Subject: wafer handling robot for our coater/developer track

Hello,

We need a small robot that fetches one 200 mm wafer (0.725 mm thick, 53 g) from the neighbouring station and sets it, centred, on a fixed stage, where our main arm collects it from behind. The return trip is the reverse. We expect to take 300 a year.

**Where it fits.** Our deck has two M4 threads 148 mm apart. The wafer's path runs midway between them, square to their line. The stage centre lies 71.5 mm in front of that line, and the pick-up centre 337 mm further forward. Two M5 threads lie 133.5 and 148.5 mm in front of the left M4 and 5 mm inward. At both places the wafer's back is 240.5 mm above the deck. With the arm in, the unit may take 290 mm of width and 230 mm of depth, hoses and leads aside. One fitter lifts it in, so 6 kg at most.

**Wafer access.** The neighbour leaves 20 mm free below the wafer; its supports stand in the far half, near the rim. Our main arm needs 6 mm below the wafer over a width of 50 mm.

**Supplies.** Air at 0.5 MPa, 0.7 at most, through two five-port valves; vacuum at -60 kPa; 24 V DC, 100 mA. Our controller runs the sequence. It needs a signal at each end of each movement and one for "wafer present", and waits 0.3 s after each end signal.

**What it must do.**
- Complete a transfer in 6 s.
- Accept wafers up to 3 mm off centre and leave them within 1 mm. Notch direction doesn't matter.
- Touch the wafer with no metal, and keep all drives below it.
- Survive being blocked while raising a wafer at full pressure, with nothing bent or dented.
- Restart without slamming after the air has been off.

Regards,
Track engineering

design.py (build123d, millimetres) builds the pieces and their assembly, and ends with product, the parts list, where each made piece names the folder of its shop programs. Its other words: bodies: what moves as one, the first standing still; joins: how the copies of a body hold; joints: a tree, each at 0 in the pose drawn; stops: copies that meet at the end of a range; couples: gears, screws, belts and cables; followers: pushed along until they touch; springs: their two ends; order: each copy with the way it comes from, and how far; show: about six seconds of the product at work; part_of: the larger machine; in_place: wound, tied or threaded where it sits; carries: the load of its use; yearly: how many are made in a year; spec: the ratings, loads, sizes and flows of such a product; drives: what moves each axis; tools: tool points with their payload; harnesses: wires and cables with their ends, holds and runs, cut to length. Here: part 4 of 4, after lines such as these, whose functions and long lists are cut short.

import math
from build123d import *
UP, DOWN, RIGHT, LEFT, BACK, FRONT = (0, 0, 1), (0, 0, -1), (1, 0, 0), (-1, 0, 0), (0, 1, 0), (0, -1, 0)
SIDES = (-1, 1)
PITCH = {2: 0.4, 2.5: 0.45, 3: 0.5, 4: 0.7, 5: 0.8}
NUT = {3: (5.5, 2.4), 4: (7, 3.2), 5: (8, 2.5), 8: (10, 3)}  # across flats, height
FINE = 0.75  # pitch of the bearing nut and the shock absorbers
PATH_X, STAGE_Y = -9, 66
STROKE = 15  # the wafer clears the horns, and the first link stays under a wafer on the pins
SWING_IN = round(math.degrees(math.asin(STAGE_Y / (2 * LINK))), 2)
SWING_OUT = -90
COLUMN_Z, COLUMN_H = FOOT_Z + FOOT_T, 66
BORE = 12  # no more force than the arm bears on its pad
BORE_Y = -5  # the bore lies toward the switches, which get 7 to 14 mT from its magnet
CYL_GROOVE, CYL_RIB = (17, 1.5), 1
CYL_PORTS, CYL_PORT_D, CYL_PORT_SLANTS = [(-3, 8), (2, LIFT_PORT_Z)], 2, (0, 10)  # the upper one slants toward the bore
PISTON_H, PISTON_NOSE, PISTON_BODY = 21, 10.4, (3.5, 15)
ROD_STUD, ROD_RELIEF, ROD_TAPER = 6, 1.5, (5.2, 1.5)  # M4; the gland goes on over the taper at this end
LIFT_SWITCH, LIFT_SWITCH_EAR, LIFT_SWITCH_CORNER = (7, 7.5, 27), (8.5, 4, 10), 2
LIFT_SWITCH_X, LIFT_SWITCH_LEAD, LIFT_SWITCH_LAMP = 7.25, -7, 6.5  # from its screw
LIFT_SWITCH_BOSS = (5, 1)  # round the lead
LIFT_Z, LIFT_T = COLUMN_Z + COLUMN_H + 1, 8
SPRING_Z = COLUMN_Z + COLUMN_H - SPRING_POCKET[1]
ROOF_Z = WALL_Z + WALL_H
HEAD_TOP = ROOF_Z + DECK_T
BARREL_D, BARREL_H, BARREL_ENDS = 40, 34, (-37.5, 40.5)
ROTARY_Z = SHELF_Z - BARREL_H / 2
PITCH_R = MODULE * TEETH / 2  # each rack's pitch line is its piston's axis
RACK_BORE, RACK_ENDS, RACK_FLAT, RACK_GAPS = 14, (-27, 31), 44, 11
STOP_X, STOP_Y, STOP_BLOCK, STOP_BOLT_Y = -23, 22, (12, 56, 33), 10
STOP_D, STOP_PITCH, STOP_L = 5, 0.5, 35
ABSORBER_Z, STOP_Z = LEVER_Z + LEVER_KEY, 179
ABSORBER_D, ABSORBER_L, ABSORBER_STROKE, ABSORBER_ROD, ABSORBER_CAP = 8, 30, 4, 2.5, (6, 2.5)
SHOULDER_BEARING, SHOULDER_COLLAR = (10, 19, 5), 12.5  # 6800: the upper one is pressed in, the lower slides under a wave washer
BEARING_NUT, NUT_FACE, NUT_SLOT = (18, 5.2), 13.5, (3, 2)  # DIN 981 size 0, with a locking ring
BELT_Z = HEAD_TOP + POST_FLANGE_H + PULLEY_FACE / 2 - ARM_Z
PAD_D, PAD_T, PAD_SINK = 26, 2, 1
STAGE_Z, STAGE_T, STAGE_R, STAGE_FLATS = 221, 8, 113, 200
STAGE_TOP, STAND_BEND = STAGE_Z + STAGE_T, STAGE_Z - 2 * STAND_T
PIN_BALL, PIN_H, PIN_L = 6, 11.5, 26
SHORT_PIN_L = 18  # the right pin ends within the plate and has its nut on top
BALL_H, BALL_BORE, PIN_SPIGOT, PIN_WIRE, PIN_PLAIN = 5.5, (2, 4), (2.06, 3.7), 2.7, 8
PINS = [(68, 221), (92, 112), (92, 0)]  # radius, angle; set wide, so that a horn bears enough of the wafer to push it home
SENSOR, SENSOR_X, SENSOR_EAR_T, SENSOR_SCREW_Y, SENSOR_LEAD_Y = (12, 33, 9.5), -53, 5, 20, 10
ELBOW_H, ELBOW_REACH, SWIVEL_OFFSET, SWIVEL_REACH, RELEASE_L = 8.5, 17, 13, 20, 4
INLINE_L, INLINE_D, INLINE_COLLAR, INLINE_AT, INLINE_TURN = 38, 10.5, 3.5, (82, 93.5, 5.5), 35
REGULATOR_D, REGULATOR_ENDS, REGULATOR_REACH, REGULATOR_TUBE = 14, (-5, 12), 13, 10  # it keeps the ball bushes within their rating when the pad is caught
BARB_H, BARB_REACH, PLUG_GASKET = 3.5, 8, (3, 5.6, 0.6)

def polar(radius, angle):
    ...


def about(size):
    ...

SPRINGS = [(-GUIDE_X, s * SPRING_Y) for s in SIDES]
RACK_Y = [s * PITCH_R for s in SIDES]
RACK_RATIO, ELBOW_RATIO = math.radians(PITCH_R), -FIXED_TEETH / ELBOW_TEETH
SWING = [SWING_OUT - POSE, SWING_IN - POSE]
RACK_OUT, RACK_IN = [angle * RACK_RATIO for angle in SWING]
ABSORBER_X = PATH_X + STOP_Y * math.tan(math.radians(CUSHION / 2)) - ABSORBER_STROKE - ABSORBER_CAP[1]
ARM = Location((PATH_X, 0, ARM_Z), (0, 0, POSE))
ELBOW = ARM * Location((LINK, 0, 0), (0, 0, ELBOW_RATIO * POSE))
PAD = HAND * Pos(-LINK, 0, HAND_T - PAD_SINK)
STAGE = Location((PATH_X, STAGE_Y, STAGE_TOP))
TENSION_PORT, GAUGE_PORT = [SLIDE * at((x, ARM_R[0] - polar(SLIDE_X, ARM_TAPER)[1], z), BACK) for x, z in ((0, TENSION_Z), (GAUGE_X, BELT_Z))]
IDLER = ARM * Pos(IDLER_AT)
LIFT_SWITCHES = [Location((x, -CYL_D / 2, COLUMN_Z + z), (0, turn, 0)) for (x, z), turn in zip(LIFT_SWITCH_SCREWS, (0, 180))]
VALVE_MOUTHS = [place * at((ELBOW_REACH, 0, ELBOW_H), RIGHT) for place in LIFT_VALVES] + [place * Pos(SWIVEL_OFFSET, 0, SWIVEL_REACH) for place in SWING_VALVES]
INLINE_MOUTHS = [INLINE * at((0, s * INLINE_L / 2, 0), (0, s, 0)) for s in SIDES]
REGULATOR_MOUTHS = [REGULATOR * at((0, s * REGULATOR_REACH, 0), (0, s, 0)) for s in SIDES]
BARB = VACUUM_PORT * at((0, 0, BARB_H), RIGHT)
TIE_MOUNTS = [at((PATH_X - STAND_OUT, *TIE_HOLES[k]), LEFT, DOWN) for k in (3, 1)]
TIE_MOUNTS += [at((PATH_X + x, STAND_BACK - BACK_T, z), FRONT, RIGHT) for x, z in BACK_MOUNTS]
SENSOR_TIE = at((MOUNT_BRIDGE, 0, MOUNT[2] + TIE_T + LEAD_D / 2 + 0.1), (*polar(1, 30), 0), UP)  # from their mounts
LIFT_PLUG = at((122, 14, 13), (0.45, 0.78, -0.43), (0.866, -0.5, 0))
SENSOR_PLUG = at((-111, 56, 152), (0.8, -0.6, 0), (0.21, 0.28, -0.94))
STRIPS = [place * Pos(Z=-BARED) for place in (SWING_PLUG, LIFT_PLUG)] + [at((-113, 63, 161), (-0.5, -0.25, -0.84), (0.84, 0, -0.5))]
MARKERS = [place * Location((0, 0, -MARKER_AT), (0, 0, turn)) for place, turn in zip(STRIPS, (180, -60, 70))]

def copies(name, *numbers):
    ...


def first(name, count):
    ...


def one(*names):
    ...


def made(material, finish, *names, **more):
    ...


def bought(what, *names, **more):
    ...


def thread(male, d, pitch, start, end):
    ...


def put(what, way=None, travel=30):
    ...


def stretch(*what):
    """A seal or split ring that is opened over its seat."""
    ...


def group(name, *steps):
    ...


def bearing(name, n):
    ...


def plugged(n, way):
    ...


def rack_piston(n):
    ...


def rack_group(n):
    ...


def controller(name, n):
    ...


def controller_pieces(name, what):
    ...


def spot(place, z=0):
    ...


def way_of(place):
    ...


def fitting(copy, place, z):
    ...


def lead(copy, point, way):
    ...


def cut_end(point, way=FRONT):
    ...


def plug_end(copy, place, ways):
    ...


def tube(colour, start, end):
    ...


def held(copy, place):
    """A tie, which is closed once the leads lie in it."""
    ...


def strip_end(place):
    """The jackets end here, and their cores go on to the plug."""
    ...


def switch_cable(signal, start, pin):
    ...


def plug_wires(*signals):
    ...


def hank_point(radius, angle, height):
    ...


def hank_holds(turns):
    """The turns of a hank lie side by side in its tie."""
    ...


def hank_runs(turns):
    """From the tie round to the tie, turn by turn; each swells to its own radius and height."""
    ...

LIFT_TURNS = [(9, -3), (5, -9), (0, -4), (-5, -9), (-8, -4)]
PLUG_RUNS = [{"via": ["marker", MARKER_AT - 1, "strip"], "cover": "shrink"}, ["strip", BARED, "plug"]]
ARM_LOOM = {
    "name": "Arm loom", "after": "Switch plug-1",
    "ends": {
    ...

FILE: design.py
LIFT_LOOM = {
    "name": "Lift loom", "after": "Switch plug-2",
    "ends": {
        "up": fitting("Lift controller body-1", VALVE_MOUTHS[0], RELEASE_L), "down": fitting("Lift controller body-2", VALVE_MOUTHS[1], RELEASE_L),
        "throttle": fitting("Inline controller collar-1", INLINE_MOUTHS[0], INLINE_COLLAR), "down valve": cut_end((101, 115, 2.5)),
        **{name: lead(f"Lift switch-{n}", spot(LIFT_SWITCHES[n - 1] * Pos(LIFT_SWITCH_X, CYL_GROOVE[1] - LIFT_SWITCH[1] - LIFT_SWITCH_BOSS[1], LIFT_SWITCH_LEAD)), way)
           for n, name, way in ((1, "at down", (0.6, -0.6, -0.5)), (2, "at up", (0, -0.6, -0.8)))},
        "strip": strip_end(STRIPS[1]), "plug": {**plug_end("Switch plug-2", LIFT_PLUG, 6), "keyed": "marker tag"},
    },
    "holds": {"low": {"at": [82, -4, 8], "along": list(BACK)}, "split": {"at": [82, 16, 7], "along": list(BACK)},
              "marker": held("Switch plug marker-2", MARKERS[1]), **hank_holds(LIFT_TURNS)},
    "runs": [
        ["up", 66, [63, -38, 28], [72, -33, 15], [80, -20, 10], "low"],
        ["down", 82, [62, -14, 41], [70, -26, 28], [79, -22, 14], "low"],
        ["at down", 109, [6, -27.5, 24], [16, -27.5, 23], [48, -28.5, 23], [58, -31, 24], [73, -27, 19], "low"],
        ["at up", 127, [4, -29, 41], [6, -31, 29], [16, -31.5, 23], [48, -31.5, 23], [58, -33, 24], [75, -29, 17], "low"],
        {"via": ["low", 20, "split"], "cover": "white ties"},
        ["split", 55.5, "throttle"], ["split", 102.5, [93, 55, 3], [100, 90, 2], "down valve"],
        ["split", 146, [90, 50, 4], [112, 70, 4], [134, 58, 10], [135, 45, 30], *hank_runs(LIFT_TURNS), 140, *[hank_point(-5, a, 5) for a in (150, 195, 240, 285)], "marker"], *PLUG_RUNS,
    ],
    "cables": [tube("yellow", "up", "throttle"), tube("green", "down", "down valve"), switch_cable("AT_DOWN", "at down", 1), switch_cable("AT_UP", "at up", 4)],
    "wires": plug_wires("AT_DOWN", "AT_UP"),
}
UP_LINK = {
    "name": "Up link", "after": "Inline controller body-1",
    "ends": {"throttle": fitting("Inline controller collar-2", INLINE_MOUTHS[1], INLINE_COLLAR), "regulator": fitting("Lift regulator-1", REGULATOR_MOUTHS[0], RELEASE_L)},
    "runs": [["throttle", REGULATOR_TUBE, "regulator"]],
    "cables": [tube("yellow", "throttle", "regulator")],
}
UP_TAIL = {
    "name": "Up tail", "after": "Inline controller body-1",
    "ends": {"regulator": fitting("Lift regulator-1", REGULATOR_MOUTHS[1], RELEASE_L), "up valve": cut_end(spot(REGULATOR_MOUTHS[1], RELEASE_L + 10))},
    "runs": [["regulator", 10, "up valve"]],
    "cables": [tube("yellow", "regulator", "up valve")],
}
SENSOR_LEAD = {
    "name": "Sensor lead", "after": "Sensor plug-1",
    "ends": {"sensor": lead("Wafer sensor-1", spot(STAGE * Pos(SENSOR_X, SENSOR_LEAD_Y)), DOWN), "strip": strip_end(STRIPS[2]),
             "plug": plug_end("Sensor plug-1", SENSOR_PLUG, 3)},
    "holds": {"mount": held("Sensor tie-1", TIE_MOUNTS[0] * SENSOR_TIE), "marker": held("Sensor plug marker-1", MARKERS[2])},
    "runs": [["sensor", 77, [-64, 79, 213], [-76, 90, 204], [-91, 92, 201], [-99, 82, 199], "mount", 22.8, "marker"], *PLUG_RUNS],
    "cables": [switch_cable("WAFER", "sensor", 1)],
    "wires": plug_wires("WAFER"),
}

ALUMINIUM, BLACK, BRIGHT, STAINLESS = "aluminium 6061-T6", "black anodised", "nickel", "stainless steel"
FLANGED_BEARING = "flanged ball bearing F688ZZ, 8 x 16 x 5, flange 18 x 1.1"
ABSORBER = "adjustable low-speed shock absorber M8 x 0.75, capped, stroke 4, 0.5 J, 8 to 80 N of drive"
INLINE_VALVE = "speed controller, in line, 4 mm tube, 9 bar"
PRESSURE = 0.5  # MPa, 0.7 at most
LIFT_FORCE, RACK_FORCE = [PRESSURE * math.pi * d ** 2 / 4 for d in (BORE, RACK_BORE)]
CHAMBERS = [[(BORE + PISTON_NOSE) / 4, BORE_Y, COLUMN_Z + z] for _, z in CYL_PORTS] + [[PATH_X + BARREL_ENDS[1] - 1, y, ROTARY_Z] for y in RACK_Y]  # up, down, out, in

product = {
    "name": "Air-driven 200 mm wafer transfer robot with centring stage",
    "yearly": 300,
    "pieces": {
        **made("aluminium tooling plate", BRIGHT, "Base plate", "Back plate"),
        **made("aluminium tooling plate", BRIGHT, "Stage plate", threads=[thread(False, 3, PITCH[3], (*polar(*pin), 0), (*polar(*pin), STAGE_T)) for pin in PINS]),
        **made(ALUMINIUM, BLACK, "Foot", "Left column", "Right column", "Lift plate", "Floor plate", "Roof plate", "Front wall", "Rear wall", "Shelf",
               "Port block", "End cap", "Arm housing", "Arm plate"),
        **made(ALUMINIUM, BLACK, "Stop block", threads=[thread(False, d, pitch, *[(x, s * STOP_Y, z - ROOF_Z) for x in about(STOP_BLOCK[0])])
                                                        for d, pitch, z in ((ABSORBER_D, FINE, ABSORBER_Z), (STOP_D, STOP_PITCH, STOP_Z)) for s in SIDES]),
        **made("aluminium 7075-T6", BLACK, "Hand link"),
        **made("aluminium 5052-H32", BLACK, "Front cover", "Rear cover", "Side cover", "Channel strip"),
        **made(ALUMINIUM, "aluminium", "Lift barrel", "Rod gland", "Rotary barrel", "Bearing retainer", "Drive hub", "Shoulder post", "Elbow pulley", "Idler roller"),
        **made(ALUMINIUM, "aluminium", "Lift piston", threads=[thread(False, 4, PITCH[4], (0, 0, PISTON_H), (0, 0, PISTON_H - ROD_STUD - 1))]),
        **made("stainless steel 303", "chrome", "Piston rod", threads=[thread(True, 4, PITCH[4], (0, 0, -ROD_RELIEF), (0, 0, -ROD_STUD))]),
        **made("stainless steel 303", STAINLESS, "Float collar", "Rack piston", "Stop lever", "Hub spacer", "Bearing spacer", "Nut spacer", "Idler post", "Idler slide"),
        **made("stainless steel 17-4PH", STAINLESS, "Shoulder shaft", "Elbow shaft"),  # the bar is bought aged, H1025; the lift's whole force on the pad takes half its yield at most
        **made("stainless steel 304", STAINLESS, "Stand side", "Switch clamp", "Pulley flange", "Balance spring"),
        **made("hardened shaft steel", "ground steel", "Guide rod"),
        **made("alloy steel 42CrMo4", "steel", "Pinion shaft"),
        **made("acetal (POM)", "white plastic", "Long guide", "Short guide", "Spring guide"),
        **made("acetal (POM)", "black plastic", "Switch holder", "Coupling disc"),
        **made("PEEK", "#e6e0cc plastic", "Vacuum pad"),
        **made("stainless steel 304", STAINLESS, "Wafer pin", threads=[thread(True, 3, PITCH[3], (0, 0, -PIN_PLAIN), (0, 0, -PIN_L))]),
        **made("stainless steel 304", STAINLESS, "Short wafer pin", threads=[thread(True, 3, PITCH[3], (0, 0, -PIN_PLAIN), (0, 0, -SHORT_PIN_L))]),
        **made("acetal (POM)", "white plastic", "Wear ring", "Rack wear ring", flexible=True),
        **made("PTFE", "white plastic", "Pin ball"),  # the wafer slides on them as the horns centre it
        **made("rubber PU", "#c8a050 rubber", "Bumper"),
        **made("PET", "#dcdcd2 plastic", "Name plate", "Actuator label"),
        **bought("ISO4762 M2.5x8", "Wall screw", "Roof screw", finish=STAINLESS),
        **bought("ISO4762 M3x8", "Stage screw", "Side mount screw", finish=STAINLESS),
        **bought("ISO4762 M3x10", "Barrel screw", "Post screw", "Guide screw", finish=STAINLESS),
        **bought("ISO4762 M3x10", "Shelf screw", finish="blackened steel"),
        **bought("ISO4762 M3x12", "Hand clamp screw", finish=STAINLESS),
        **bought("ISO4762 M3x20", "Port block screw", finish="blackened steel"),
        **bought("ISO4762 M3x30", "Cylinder screw", material="stainless steel 316", finish=STAINLESS),  # A4, which leaves the magnet's field to the switches
        **bought("ISO4762 M4x12", "Column screw", "Earth stud", finish=STAINLESS),
        **bought("ISO4762 M4x12", "Floor screw", finish="blackened steel"),
        **bought("ISO4762 M4x20", "Foot screw", "Lever clamp screw", finish=STAINLESS),
        **bought("ISO4762 M5x10", "Guide rod screw", finish="blackened steel"),
        **bought("ISO10642 M3x8", "Retainer screw", "Shoulder screw", finish=STAINLESS),
        **bought("ISO10642 M3x10", "End cap screw", "Idler screw", finish=STAINLESS),
        **bought("ISO10642 M3x12", "Arm screw", finish=STAINLESS),
        **bought("ISO10642 M3x16", "Spring guide screw", "Piston rod screw", finish=STAINLESS),
        **bought("ISO10642 M4x12", "Stop block screw", finish=STAINLESS),
        **bought("ISO7045 M2.5x10", "Holder screw", finish=STAINLESS),
        **bought("ISO7045 M3x4", "Vacuum plug", finish=STAINLESS),
        **bought("ISO7045 M3x4", "Gallery plug", "Gauge plug", finish="blackened steel"),
        **bought("ISO7045 M3x5", "Slide screw", finish="blackened steel"),
        **bought("ISO7045 M3x6", "Cover screw", "Side cover screw", "Mount screw", finish=STAINLESS),
        **bought("ISO7045 M3x10", "Stand screw", "Switch screw", "Sensor screw", finish=STAINLESS),
        **bought("ISO4026 M2x3", "Pulley set screw", finish="blackened steel"),
        **bought("ISO4026 M2x8", "Tension screw", finish="blackened steel"),
        **bought("ISO4026 M3x3", "Hand set screw", finish="blackened steel"),
        **bought("ISO4026 M3x5", "Coupling set screw", finish="blackened steel"),
        **bought("ISO4026 M4x25", "Jack screw", finish="blackened steel"),
        **bought("hardened stop screw M5x0.5 x 35, flat point, hex socket", "Stop screw", material="steel", finish="blackened steel", grams=4.5,
                 threads=[thread(True, STOP_D, STOP_PITCH, (0, 0, 0), (0, 0, -STOP_L))]),
        **bought("ISO4035 M5x0.5", "Stop nut", finish=STAINLESS),
        **bought("ISO4032 M3", "Pin nut", "Side mount nut", finish=STAINLESS),
        **bought("ISO4032 M4", "Jack nut", finish=STAINLESS),
        **bought("hex lock nut M8x0.75, 10 across flats, 3 high", "Absorber nut", material="steel", finish="nickel", grams=0.9,
                 threads=[thread(False, ABSORBER_D, FINE, (0, 0, 0), (0, 0, NUT[ABSORBER_D][1]))]),
        **bought("self-locking slotted bearing nut M10x0.75, 18 x 5.2", "Bearing nut", material="stainless steel", finish=STAINLESS, grams=5,
                 threads=[thread(False, SHOULDER_BEARING[0], FINE, (0, 0, 0), (0, 0, BEARING_NUT[1]))]),
        **bought("ISO7089 M3", "Switch washer", "Stage washer", finish=STAINLESS),
        **bought("ISO7089 M4", "Foot washer", finish=STAINLESS),
        **bought("large or penny washer ISO7093 M3, 9 x 0.8, zinc steel", "Float washer", material="mild steel", finish="zinc steel", grams=0.35),
        **bought("wave spring washer for bearing 625, 15.6 x 12.8 x 0.2, 20 N", "Pinion wave washer", "Elbow wave washer", material="spring steel", finish="bright steel", grams=0.1, flexible=True),
        **bought("wave spring washer for bearing 626, 18.6 x 15.3 x 0.25, 25 N", "Shoulder wave washer", material="spring steel", finish="bright steel", grams=0.17, flexible=True),
        **bought("spring lock washer M4, DIN 127 B, 4.1 x 7.6 x 0.9", "Spring washer", material="stainless steel", finish=STAINLESS, grams=0.2),
        **bought("ISO2338 3x8", "Wall dowel", "Roof dowel", "Stop block dowel", "Arm dowel"),
        **bought("ISO2338 3x10", "Column dowel", "Floor dowel"),
        **bought("stainless feather key 2 x 2 x 8, round ends", "Coupling key", "Elbow key", material="stainless steel", finish=STAINLESS, grams=0.25),
        **bought("bore circlip DIN 472 8 x 0.8, groove 8.4 x 0.9", "Magnet circlip", material="spring steel", finish="blackened steel", grams=0.14, flexible=True),
        **bought("bore circlip DIN 472 19 x 1, groove 20 x 1.1", "Bush circlip", "Gland circlip", material="spring steel", finish="blackened steel", grams=0.8, flexible=True),
        **bought("ORING 4x1", "Port seal", material="rubber NBR"),
        **bought("ORING 6x1.5", "Rod seal", material="rubber NBR"),
        **bought("ORING 9x1.5", "Lift piston seal", material="rubber NBR"),
        **bought("ORING 11x1.5", "Gland seal", "Rack piston seal", material="rubber NBR"),
        **bought("ORING 15x1.5", "Cap seal", material="rubber NBR"),
        **bought("sealing washer M5, 5 x 7.8 x 0.6", "Port gasket", material="rubber NBR", finish="black rubber", grams=0.02),
        **bought("sealing washer M3, 3 x 5.6 x 0.6", "Vacuum gasket", "Gallery gasket", material="rubber NBR", finish="black rubber", grams=0.01),
        **bought("MAGNET 8x3", "Rack magnet"),
        **bought("MAGNET 8x6", "Lift magnet"),
        **bought("wrapped composite bush 6 x 8 x 6", "Rod bush", material="steel", finish="bronze", grams=1),
        **bought("linear ball bush 10 x 19 x 55, long, sealed, 588 N", "Ball bush", material="bearing steel", finish="ground steel", grams=62),
        **bought("BEARING 688", "Pinion bearing inner", "Pinion bearing outer"),
        **bought("BEARING 6800", "Shoulder bearing inner", "Shoulder bearing outer"),
        **bought("BEARING 688", "Elbow bearing inner", "Elbow bearing outer"),

        **bought(FLANGED_BEARING, "Flanged bearing inner", material="bearing steel", finish="steel", grams=1.3),
        **bought(FLANGED_BEARING, "Flanged bearing outer", material="bearing steel", finish="steel", grams=3.1),
        **bought("BEARING 686", "Idler bearing inner", "Idler bearing outer"),
        **bought("timing belt round-tooth 3 mm, urethane, 6 wide, endless, 357 long, 119 teeth", "Belt", material="rubber", finish="black rubber", grams=4.7, flexible=True),
        **bought(ABSORBER, "Absorber body", material="steel", finish="nickel", grams=9, threads=[thread(True, ABSORBER_D, FINE, (0, 0, 0), (0, 0, -ABSORBER_L))]),
        **bought(ABSORBER, "Absorber rod", material="steel", finish="chrome", grams=1),
        **bought("solid-state cylinder switch 24 V 10 mA, 3-wire, bar type", "Swing switch", material="pbt", finish="#1f5f9e plastic", grams=1),
        **bought("solid-state cylinder switch 24 V 10 mA, 3-wire, with ear", "Lift switch", material="pbt", finish="black plastic", grams=2),
        **bought("convergent reflective photoelectric sensor 24 V 25 mA, 3-wire", "Wafer sensor", material="pbt", finish="black plastic", grams=8),
        **bought("miniature barbed elbow M3, 4 mm tube", "Vacuum elbow", material="brass", finish="nickel", grams=2, threads=[thread(True, 3, PITCH[3], (0, 0, 0), (0, 0, -3))]),
        **bought("screw-on cable tie mount M3, nylon", "Tie mount", material="pa66", finish="white plastic", grams=0.4),
        **bought("cable tie saddle M3, nylon", "Cable saddle", material="pa66", finish="dark grey plastic", grams=0.8),
        **controller_pieces("Lift", "speed controller, throttles both ways, elbow, M5, 4 mm tube, 9 bar"),  # vented, springs and seals hold the head up, and its first stroke meets no back pressure
        **controller_pieces("Swing", "speed controller, throttles both ways, swivel, M5, 4 mm tube, 9 bar"),  # so it also brakes the first stroke after the air has been off
        **bought(INLINE_VALVE, "Inline controller body", material="pbt", finish="dark grey plastic", grams=5),
        **bought(INLINE_VALVE, "Inline controller needle", material="brass", finish="nickel", grams=2),
        **bought(INLINE_VALVE, "Inline controller collar", material="pom", finish="#3f66c8 plastic", grams=0.3),
        **bought("miniature pressure regulator, in line, 4 mm tube, with return flow, set to 5 bar", "Lift regulator", material="pbt", finish="black plastic", grams=18),
        **bought("nylon marker tie 2.5 wide, flag 25 x 8, round two leads", "Switch plug marker", material="pa66", finish="white plastic", grams=0.2, flexible=True),
        **bought("nylon marker tie 2.5 wide, flag 25 x 8, round one lead", "Sensor plug marker", material="pa66", finish="white plastic", grams=0.2, flexible=True),
        **bought("nylon tie 2.5 wide, white", "Sensor tie", "Loom tie", material="pa66", finish="white plastic", grams=0.2, flexible=True),
        **bought("nylon tie 3.6 wide, black", "Hank tie", material="pa66", finish="black plastic", grams=0.4, flexible=True),
        **bought("latching crimp housing 2.54 mm, 6 ways", "Switch plug", material="pa66", finish="white plastic", grams=1),
        **bought("latching crimp housing 2.54 mm, 3 ways", "Sensor plug", material="pa66", finish="white plastic", grams=0.6),
    },
    "bodies": {
        "frame": ["Base plate-1"],  # the plugs, their markers, the hank's tie, the in-line controller and the regulator hang on their leads and tubes
        "carriage": [
            *one("Lift plate", "Lift piston", "Lift piston seal", "Lift magnet", "Magnet circlip", "Wear ring", "Piston rod", "Float washer", "Float collar", "Piston rod screw",
                 "Floor plate", "Front wall", "Rear wall", "Roof plate", "Name plate", "Shelf", "Rotary barrel", "Bearing retainer", "Pinion wave washer", "End cap", "Port block",
                 "Actuator label", "Stop block", "Shoulder post", "Shoulder wave washer"),
            *[copy for name in ("Guide rod", "Guide rod screw", "Side cover", "Shelf screw", "Pinion bearing outer", "Retainer screw", "Cap seal", "Swing switch", "Switch holder", "Switch clamp",
                                "Holder screw", "Stop block screw", "Stop block dowel", "Stop screw", "Stop nut", "Absorber body", "Absorber nut", "Shoulder bearing outer") for copy in first(name, 2)],
            *[copy for name in ("Floor screw", "Wall screw", "Roof screw", "Side cover screw", "Barrel screw", "End cap screw", "Port block screw", "Post screw") for copy in first(name, 4)],
            *first("Spring guide", 2), *first("Spring guide screw", 2), *first("Floor dowel", 2), *first("Wall dowel", 4), *first("Roof dowel", 4),
            *copies("Port gasket", 3, 4), *controller("Swing", 1), *controller("Swing", 2)],
        "arm": [  # the belt runs round in the arm, and the coupling's disc slides a little between its hubs
            *one("Arm housing", "Arm plate", "Shoulder shaft", "Pinion shaft", "Hub spacer", "Drive hub", "Coupling set screw", "Coupling disc", "Stop lever", "Lever clamp screw",
                 "Bearing spacer", "Nut spacer", "Bearing nut", "Belt", "Idler post", "Idler slide", "Idler screw", "Slide screw", "Tension screw", "Gauge plug",
                 "Elbow bearing outer", "Flanged bearing outer", "Elbow wave washer"),
            *[copy for name in ("Pinion bearing inner", "Shoulder bearing inner", "Idler bearing inner", "Coupling key", "Arm screw", "Arm dowel") for copy in first(name, 2)],
            *first("Shoulder screw", 4)],
        "hand": [*one("Hand link", "Channel strip", "Vacuum pad", "Hand clamp screw", "Hand set screw", "Vacuum plug", "Vacuum elbow", "Elbow shaft", "Elbow key", "Elbow pulley", "Pulley flange"),
                 *one("Elbow bearing inner", "Flanged bearing inner", "Pulley set screw"), *first("Vacuum gasket", 2)],
        "rack": rack_piston(1),
        "rear rack": rack_piston(2),
        "idler": ["Idler roller-1", *first("Idler bearing outer", 2)],
        "out plunger": ["Absorber rod-1"],
        "in plunger": ["Absorber rod-2"],
    },
    "joins": [
        *[[pin, "Foot-1", "press"] for pin in first("Column dowel", 4)],
        *[[pin, "Lift plate-1", "press"] for pin in first("Floor dowel", 2)],
        *[[pin, "Floor plate-1", "press"] for pin in first("Wall dowel", 4)],
        *[[pin, "Roof plate-1", "press"] for pin in first("Roof dowel", 4) + first("Stop block dowel", 2)],
        ["Bumper-1", "Lift barrel-1", "glue"], ["Bumper-2", "Rod gland-1", "glue"], ["Rod bush-1", "Rod gland-1", "press"],
        ["Name plate-1", "Front wall-1", "glue"], ["Actuator label-1", "Rotary barrel-1", "glue"],
        *[[ball, pin, "press"] for ball, pin in zip(first("Pin ball", 3), [*first("Wafer pin", 2), "Short wafer pin-1"])],
        *[[collar, "Inline controller body-1", "press"] for collar in (*first("Inline controller collar", 2), "Inline controller needle-1")],
        ["Pinion bearing outer-2", "Rotary barrel-1", "press"], ["Shoulder bearing outer-2", "Shoulder post-1", "press"],
        *[[copy, "Arm plate-1", "press"] for copy in ("Flanged bearing outer-1", *first("Arm dowel", 2))],
        *[[ring, "Idler roller-1", "press"] for ring in first("Idler bearing outer", 2)],
        ["Hand link-1", "Elbow shaft-1", "clamp"], ["Channel strip-1", "Hand link-1", "glue"], ["Vacuum pad-1", "Hand link-1", "glue"],
    ],
    "joints": [
        {"name": "lift", "type": "slide", "on": "frame", "moves": "carriage", "at": [0, 0, LIFT_Z], "axis": list(UP), "range": [0, STROKE]},
        {"name": "swing", "type": "hinge", "on": "carriage", "moves": "arm", "at": [PATH_X, 0, HEAD_TOP], "axis": list(UP), "range": SWING},
        {"name": "elbow", "type": "hinge", "on": "arm", "moves": "hand", "at": spot(ELBOW, BELT_Z), "axis": list(UP), "range": [a * ELBOW_RATIO for a in SWING[::-1]]},
        *[{"name": name, "type": "slide", "on": "carriage", "moves": name, "at": [PATH_X, y, ROTARY_Z], "axis": list(RIGHT), "range": ends}
          for name, y, ends in zip(("rack", "rear rack"), RACK_Y, ([RACK_OUT, RACK_IN], [-RACK_IN, -RACK_OUT]))],
        {"name": "idler", "type": "hinge", "on": "arm", "moves": "idler", "at": spot(IDLER, BELT_Z), "axis": list(UP)},
        *[{"name": name, "type": "slide", "on": "carriage", "moves": name, "at": [ABSORBER_X, s * STOP_Y, ABSORBER_Z], "axis": list(RIGHT), "range": [-ABSORBER_STROKE, 0]}
          for s, name in zip(SIDES, ("out plunger", "in plunger"))],
    ],
    "stops": [
        {"joint": "lift", "at": 0, "between": ["Lift piston-1", "Bumper-1"]},
        {"joint": "lift", "at": STROKE, "between": ["Lift piston-1", "Bumper-2"]},
        {"joint": "swing", "at": SWING[0], "between": ["Stop lever-1", "Stop screw-1"]},
        {"joint": "swing", "at": SWING[1], "between": ["Stop lever-1", "Stop screw-2"]},
    ],
    "couples": [
        {"follows": "swing", "drive": "rack", "ratio": 1 / RACK_RATIO, "between": ["Pinion shaft-1", "Rack piston-1"]},
        {"follows": "rear rack", "drive": "swing", "ratio": -RACK_RATIO, "between": ["Rack piston-2", "Pinion shaft-1"]},
        {"follows": "elbow", "drive": "swing", "ratio": ELBOW_RATIO, "between": ["Elbow pulley-1", "Shoulder post-1"], "belt": "Belt-1"},
        {"follows": "idler", "drive": "elbow", "between": ["Idler roller-1", "Elbow pulley-1"], "belt": "Belt-1", "crossed": True},  # on the belt's back
    ],
    "springs": [{"copy": copy, "from": ["frame", [x, y, SPRING_Z]], "to": ["carriage", [x, y, LIFT_Z]]} for copy, (x, y) in zip(first("Balance spring", 2), SPRINGS)],
    "followers": [{"joint": name, "between": [f"Absorber rod-{n}", "Stop lever-1"], "toward": 1} for n, name in ((1, "out plunger"), (2, "in plunger"))],
    # Ratings at 0.5 and 0.7 MPa, less a fifth for the seals. The lift's rated force is upward, where the regulator holds 0.5 MPa; its peak is downward, on three quarters of the piston
    "drives": [
        {"joint": "lift", "by": ["Lift barrel-1", "Piston rod-1"], "rated": round(0.8 * LIFT_FORCE), "peak": round(0.75 * 0.8 * 1.4 * LIFT_FORCE), "speed": 50, "brake": False},
        {"joint": "rack", "by": ["Rotary barrel-1", "Rack piston-1"], "rated": round(0.8 * RACK_FORCE), "peak": round(0.8 * 1.4 * RACK_FORCE), "speed": round(100 * RACK_RATIO, 1), "brake": False},
    ],
    "tools": [{"on": "Vacuum pad-1", "at": spot(PAD, PAD_T), "payload_kg": 0.1}],
    "carries": [{"on": ["Vacuum pad-1"], "newtons": 1}],
    "part_of": "photoresist coater and developer track",
    # The track supplies 24 V DC, 65 mA in all; each lead has +24 V (brown), its signal (black) and 0 V (blue).
    #   Swing switches 1 and 2, 10 mA each: switch plug 1, pins 4 to 6 (arm out) and 1 to 3 (arm in); the track waits 0.3 s after each end signal
    #   Lift switches 1 and 2, 10 mA each: switch plug 2, pins 1 to 3 (head down) and 4 to 6 (head up)
    #   Wafer sensor, 25 mA: sensor plug, pins 1 to 3
    # It also supplies air at 0.5 MPa through two 5/2 valves (green: out, down; yellow: in, up), vacuum for the pad (black), and the earth wire and nut for the stud.
    "harnesses": [ARM_LOOM, LIFT_LOOM, UP_LINK, UP_TAIL, SENSOR_LEAD],
    "order": [
        put("Base plate-1"),
        group("lift piston", put("Lift piston-1"), put("Lift magnet-1", DOWN), put("Magnet circlip-1", DOWN), stretch("Lift piston seal-1"), stretch("Wear ring-1")),
        group("gland", put("Rod gland-1"), put("Rod seal-1", UP), put("Rod bush-1", UP), stretch("Gland seal-1"), put("Bumper-2", DOWN)),
        group("piston rod", put("Piston rod-1"), put("@gland", DOWN, 40), put("@lift piston", DOWN)),
        group("lift cylinder", put("Lift barrel-1"), put("Bumper-1", UP, 60), put("@piston rod", UP, 60), put("Gland circlip-1", UP),
              put(first("Lift switch", 2), FRONT), put(first("Switch washer", 2), FRONT), put(first("Switch screw", 2), FRONT)),
        group("right column", put("Right column-1"), *plugged(1, FRONT), *plugged(2, BACK),
              put(first("Port seal", 2), LEFT), put("@lift cylinder", LEFT), put(first("Cylinder screw", 4), LEFT, 45)),
        group("lift", put("Foot-1"), put(first("Column dowel", 4), UP), put("Port seal-3", UP), put("@right column", UP), put("Left column-1", UP, 80), put(first("Column screw", 4), DOWN),
              put(first("Ball bush", 2), UP, 65), put(first("Bush circlip", 2), UP), put(first("Jack screw", 4), UP, 85), put(first("Jack nut", 4), UP, 75)),
        put("@lift", UP), put(first("Foot washer", 4), UP, 75), put(first("Spring washer", 4), UP, 75), put(first("Foot screw", 4), UP, 90),
        # The guide rods' screws go in finger tight, and are tightened once the rods run in their bushes
        group("slide", put("Lift plate-1"), put(first("Floor dowel", 2), UP), put(first("Guide rod", 2), DOWN), put(first("Guide rod screw", 2), UP),
              put(first("Spring guide", 2), DOWN, 90), put(first("Spring guide screw", 2), UP)),
        put(first("Balance spring", 2), UP, 60), put("Float washer-1", UP), put("@slide", UP, 95), put("Float collar-1", UP), put("Piston rod screw-1", UP),
        group("head frame", put("Floor plate-1"), put(first("Wall dowel", 4), UP), put(one("Front wall", "Rear wall"), UP), put(first("Wall screw", 4), DOWN)),
        put("@head frame", UP), put(first("Floor screw", 4), UP, 110),
        rack_group(1), rack_group(2),
        # The pistons go in tail first, so that no seal passes the pinion's room
        group("rotary actuator", put("Rotary barrel-1"), put(bearing("Pinion", 2), DOWN, 40), put("@rack piston 1", RIGHT, 80), put("@rack piston 2", RIGHT, 80),
              put("Pinion shaft-1", DOWN, 55), put(bearing("Pinion", 1), DOWN), put("Pinion wave washer-1", DOWN),
              put("Bearing retainer-1", DOWN), put(first("Retainer screw", 2), DOWN), put("End cap-1", LEFT), put(first("End cap screw", 4), LEFT),
              put(first("Cap seal", 2), RIGHT), put("Port block-1", RIGHT), put(first("Port block screw", 4), RIGHT), put("Actuator label-1", FRONT),
              *[put(f"{name}-{n}", way) for n, way in ((1, FRONT), (2, BACK)) for name in ("Swing switch", "Switch holder", "Switch clamp", "Holder screw")],
              put("Hub spacer-1", UP), put("Coupling key-1", LEFT, 50), put("Drive hub-1", UP), put("Coupling set screw-1", LEFT, 50),
              put("Shelf-1", UP), put(first("Barrel screw", 4), UP), put("Coupling disc-1", UP)),
        put("@rotary actuator", RIGHT, 110), put(first("Shelf screw", 2), FRONT),
        group("roof", put("Roof plate-1"), put(first("Stop block dowel", 2), UP), put(first("Roof dowel", 4), UP)),
        group("stops", put("Stop block-1"), put(first("Stop screw", 2), LEFT, 45), put(first("Stop nut", 2), LEFT),
              *[put([f"Absorber body-{n}", f"Absorber rod-{n}"], LEFT, 45) for n in (1, 2)], put(first("Absorber nut", 2), LEFT)),
        group("shoulder", put("Shoulder post-1"), put(bearing("Shoulder", 2), UP), put("Shoulder shaft-1", UP, 65), put("Bearing spacer-1", DOWN, 60),
              put("Shoulder wave washer-1", DOWN), put(bearing("Shoulder", 1), DOWN), put("Nut spacer-1", DOWN), put("Bearing nut-1", DOWN),
              put("@roof", DOWN, 50), put(first("Post screw", 4), DOWN, 50), put("Coupling key-2", RIGHT, 65), put("Stop lever-1", DOWN), put("Lever clamp screw-1", BACK, 50),
              put("@stops", DOWN, 45), put(first("Stop block screw", 2), UP)),
        put("@shoulder", UP, 45), put(first("Roof screw", 4), UP),
        group("idler", put("Idler roller-1"), put(bearing("Idler", 2), DOWN), put(bearing("Idler", 1), DOWN), put("Idler post-1", UP), put("Idler slide-1", DOWN), put("Idler screw-1", DOWN)),
        group("elbow", put("Elbow shaft-1"), put("Pulley flange-1", DOWN), put("Elbow key-1", LEFT), put("Elbow pulley-1", DOWN), put("Pulley set screw-1", RIGHT), put(bearing("Elbow", 1), UP)),
        group("arm plate", put("Arm plate-1"), put(first("Arm dowel", 2), UP), put(bearing("Flanged", 1), UP), put("@elbow", UP), put("@idler", UP), put("Slide screw-1", DOWN)),
        put("@arm plate", UP), {"put": ["Belt-1"], "in_place": "wound"},  # it is endless, and is looped over the pulleys while the idler is slack
        put("Elbow wave washer-1", UP), put("Arm housing-1", UP, 40), put(first("Arm screw", 2), UP), put(first("Shoulder screw", 4), UP),
        put(one("Tension screw", "Gauge plug"), way_of(ARM * GAUGE_PORT), 12),  # the belt is tensioned in the closed link, and the slide is then clamped
        group("hand", put("Hand link-1"), put("Channel strip-1", DOWN), put("Vacuum pad-1", UP),
              put("Vacuum gasket-2", BACK), put("Vacuum plug-1", BACK), put("Vacuum gasket-1", FRONT), put("Vacuum elbow-1", FRONT)),
        put("@hand", UP), put("Hand set screw-1", FRONT), put("Hand clamp screw-1", BACK),
        put(first("Port gasket", 4), RIGHT), *[put(controller(name, n), RIGHT) for name in ("Lift", "Swing") for n in (1, 2)],
        put("Rear cover-1", BACK), put(copies("Cover screw", 5, 6, 7, 8), BACK),
        put("Side cover-1", LEFT), put(copies("Side cover screw", 1, 2), LEFT), put("Side cover-2", RIGHT, 40), put(copies("Side cover screw", 3, 4), RIGHT),
        group("back plate", put("Back plate-1"), put("Earth stud-1", FRONT), put(copies("Tie mount", 3, 4), FRONT), put(first("Mount screw", 2), FRONT), put("Cable saddle-1", BACK), put("Mount screw-3", BACK)),
        put("Stand side-1", LEFT), put(first("Stand screw", 3), LEFT), put("Stand side-2", RIGHT), put("Tie mount-5", RIGHT), put(copies("Stand screw", 7, 8, 9), RIGHT),
        put("@back plate", BACK), put(copies("Stand screw", 4, 5, 6), LEFT), put(copies("Stand screw", 10, 11, 12), RIGHT),
        put(first("Tie mount", 2), LEFT), put(first("Side mount screw", 2), LEFT), put(first("Side mount nut", 2), RIGHT),
        group("stage", put("Stage plate-1"), put(one("Long guide", "Short guide", "Wafer sensor"), UP), put(first("Guide screw", 5), UP), put(first("Sensor screw", 2), UP),
              put([*first("Wafer pin", 2), "Short wafer pin-1"], UP), put(first("Pin nut", 2), DOWN), put("Pin nut-3", UP), put(first("Pin ball", 3), UP)),
        put("@stage", UP), *[{"put": [f"{name}-{n}"], "path": [[0, 0, -30], [-40, 0, 0] if n < 3 else [0, -170, 0]]} for n in (1, 2, 4, 3) for name in ("Stage washer", "Stage screw")],
        put([*one("Inline controller body", "Inline controller needle", "Lift regulator"), *first("Inline controller collar", 2)], RIGHT), put("Sensor plug-1", LEFT), put(first("Switch plug", 2), RIGHT, 60),
        {"put": [*one("Sensor tie", "Loom tie", "Hank tie", "Sensor plug marker"), *first("Switch plug marker", 2)], "in_place": "tied"},
        put("Front cover-1", FRONT), put(first("Cover screw", 4), FRONT), put("Name plate-1", FRONT),
    ],
    "show": [
        {"move": {"rack": RACK_OUT}, "seconds": 2},
        {"move": {"lift": STROKE}, "seconds": 0.8},
        {"move": {"rack": RACK_IN}, "seconds": 2},
        {"move": {"lift": 0}, "seconds": 0.8},
    ],
    "spec": {
        "grams": 5000,
        "wafer": 200, "bar": 7, "volts": 24, "watts": 1.6, "range_c": [5, 60],
        "vacuum": one("Vacuum pad", "Hand link", "Channel strip", "Vacuum elbow"), "mbar": 400,  # absolute, under the wafer
        "work": [{"drive": "rack", "by": "fluid", "out": "swing", "travel": SWING_IN - SWING_OUT, "newtons": 550, "rated": round(0.8 * RACK_FORCE)}],  # N mm at the shoulder, for N on the rack
        "loads": [*[{"in": barrel, "bar": 7} for barrel in one("Lift barrel", "Rotary barrel")], {"joint": "swing", "newton_metres": round(1.4 * RACK_FORCE * PITCH_R / 1000, 1)}],
        "flows": [
            *[{"of": "air", "bar": 7, "in": spot(mouth, RELEASE_L - 1), "out": chamber, "bore": 1.5} for mouth, chamber in zip(VALVE_MOUTHS, CHAMBERS)],
            {"of": "vacuum", "in": spot(PAD, PAD_T / 2), "out": spot(BARB, BARB_REACH - 1), "bore": 1.2},
        ],
        "mates": [["Long guide-1", "wafer pocket 200", [PATH_X, STAGE_Y, STAGE_TOP], list(UP)]],
    },
}
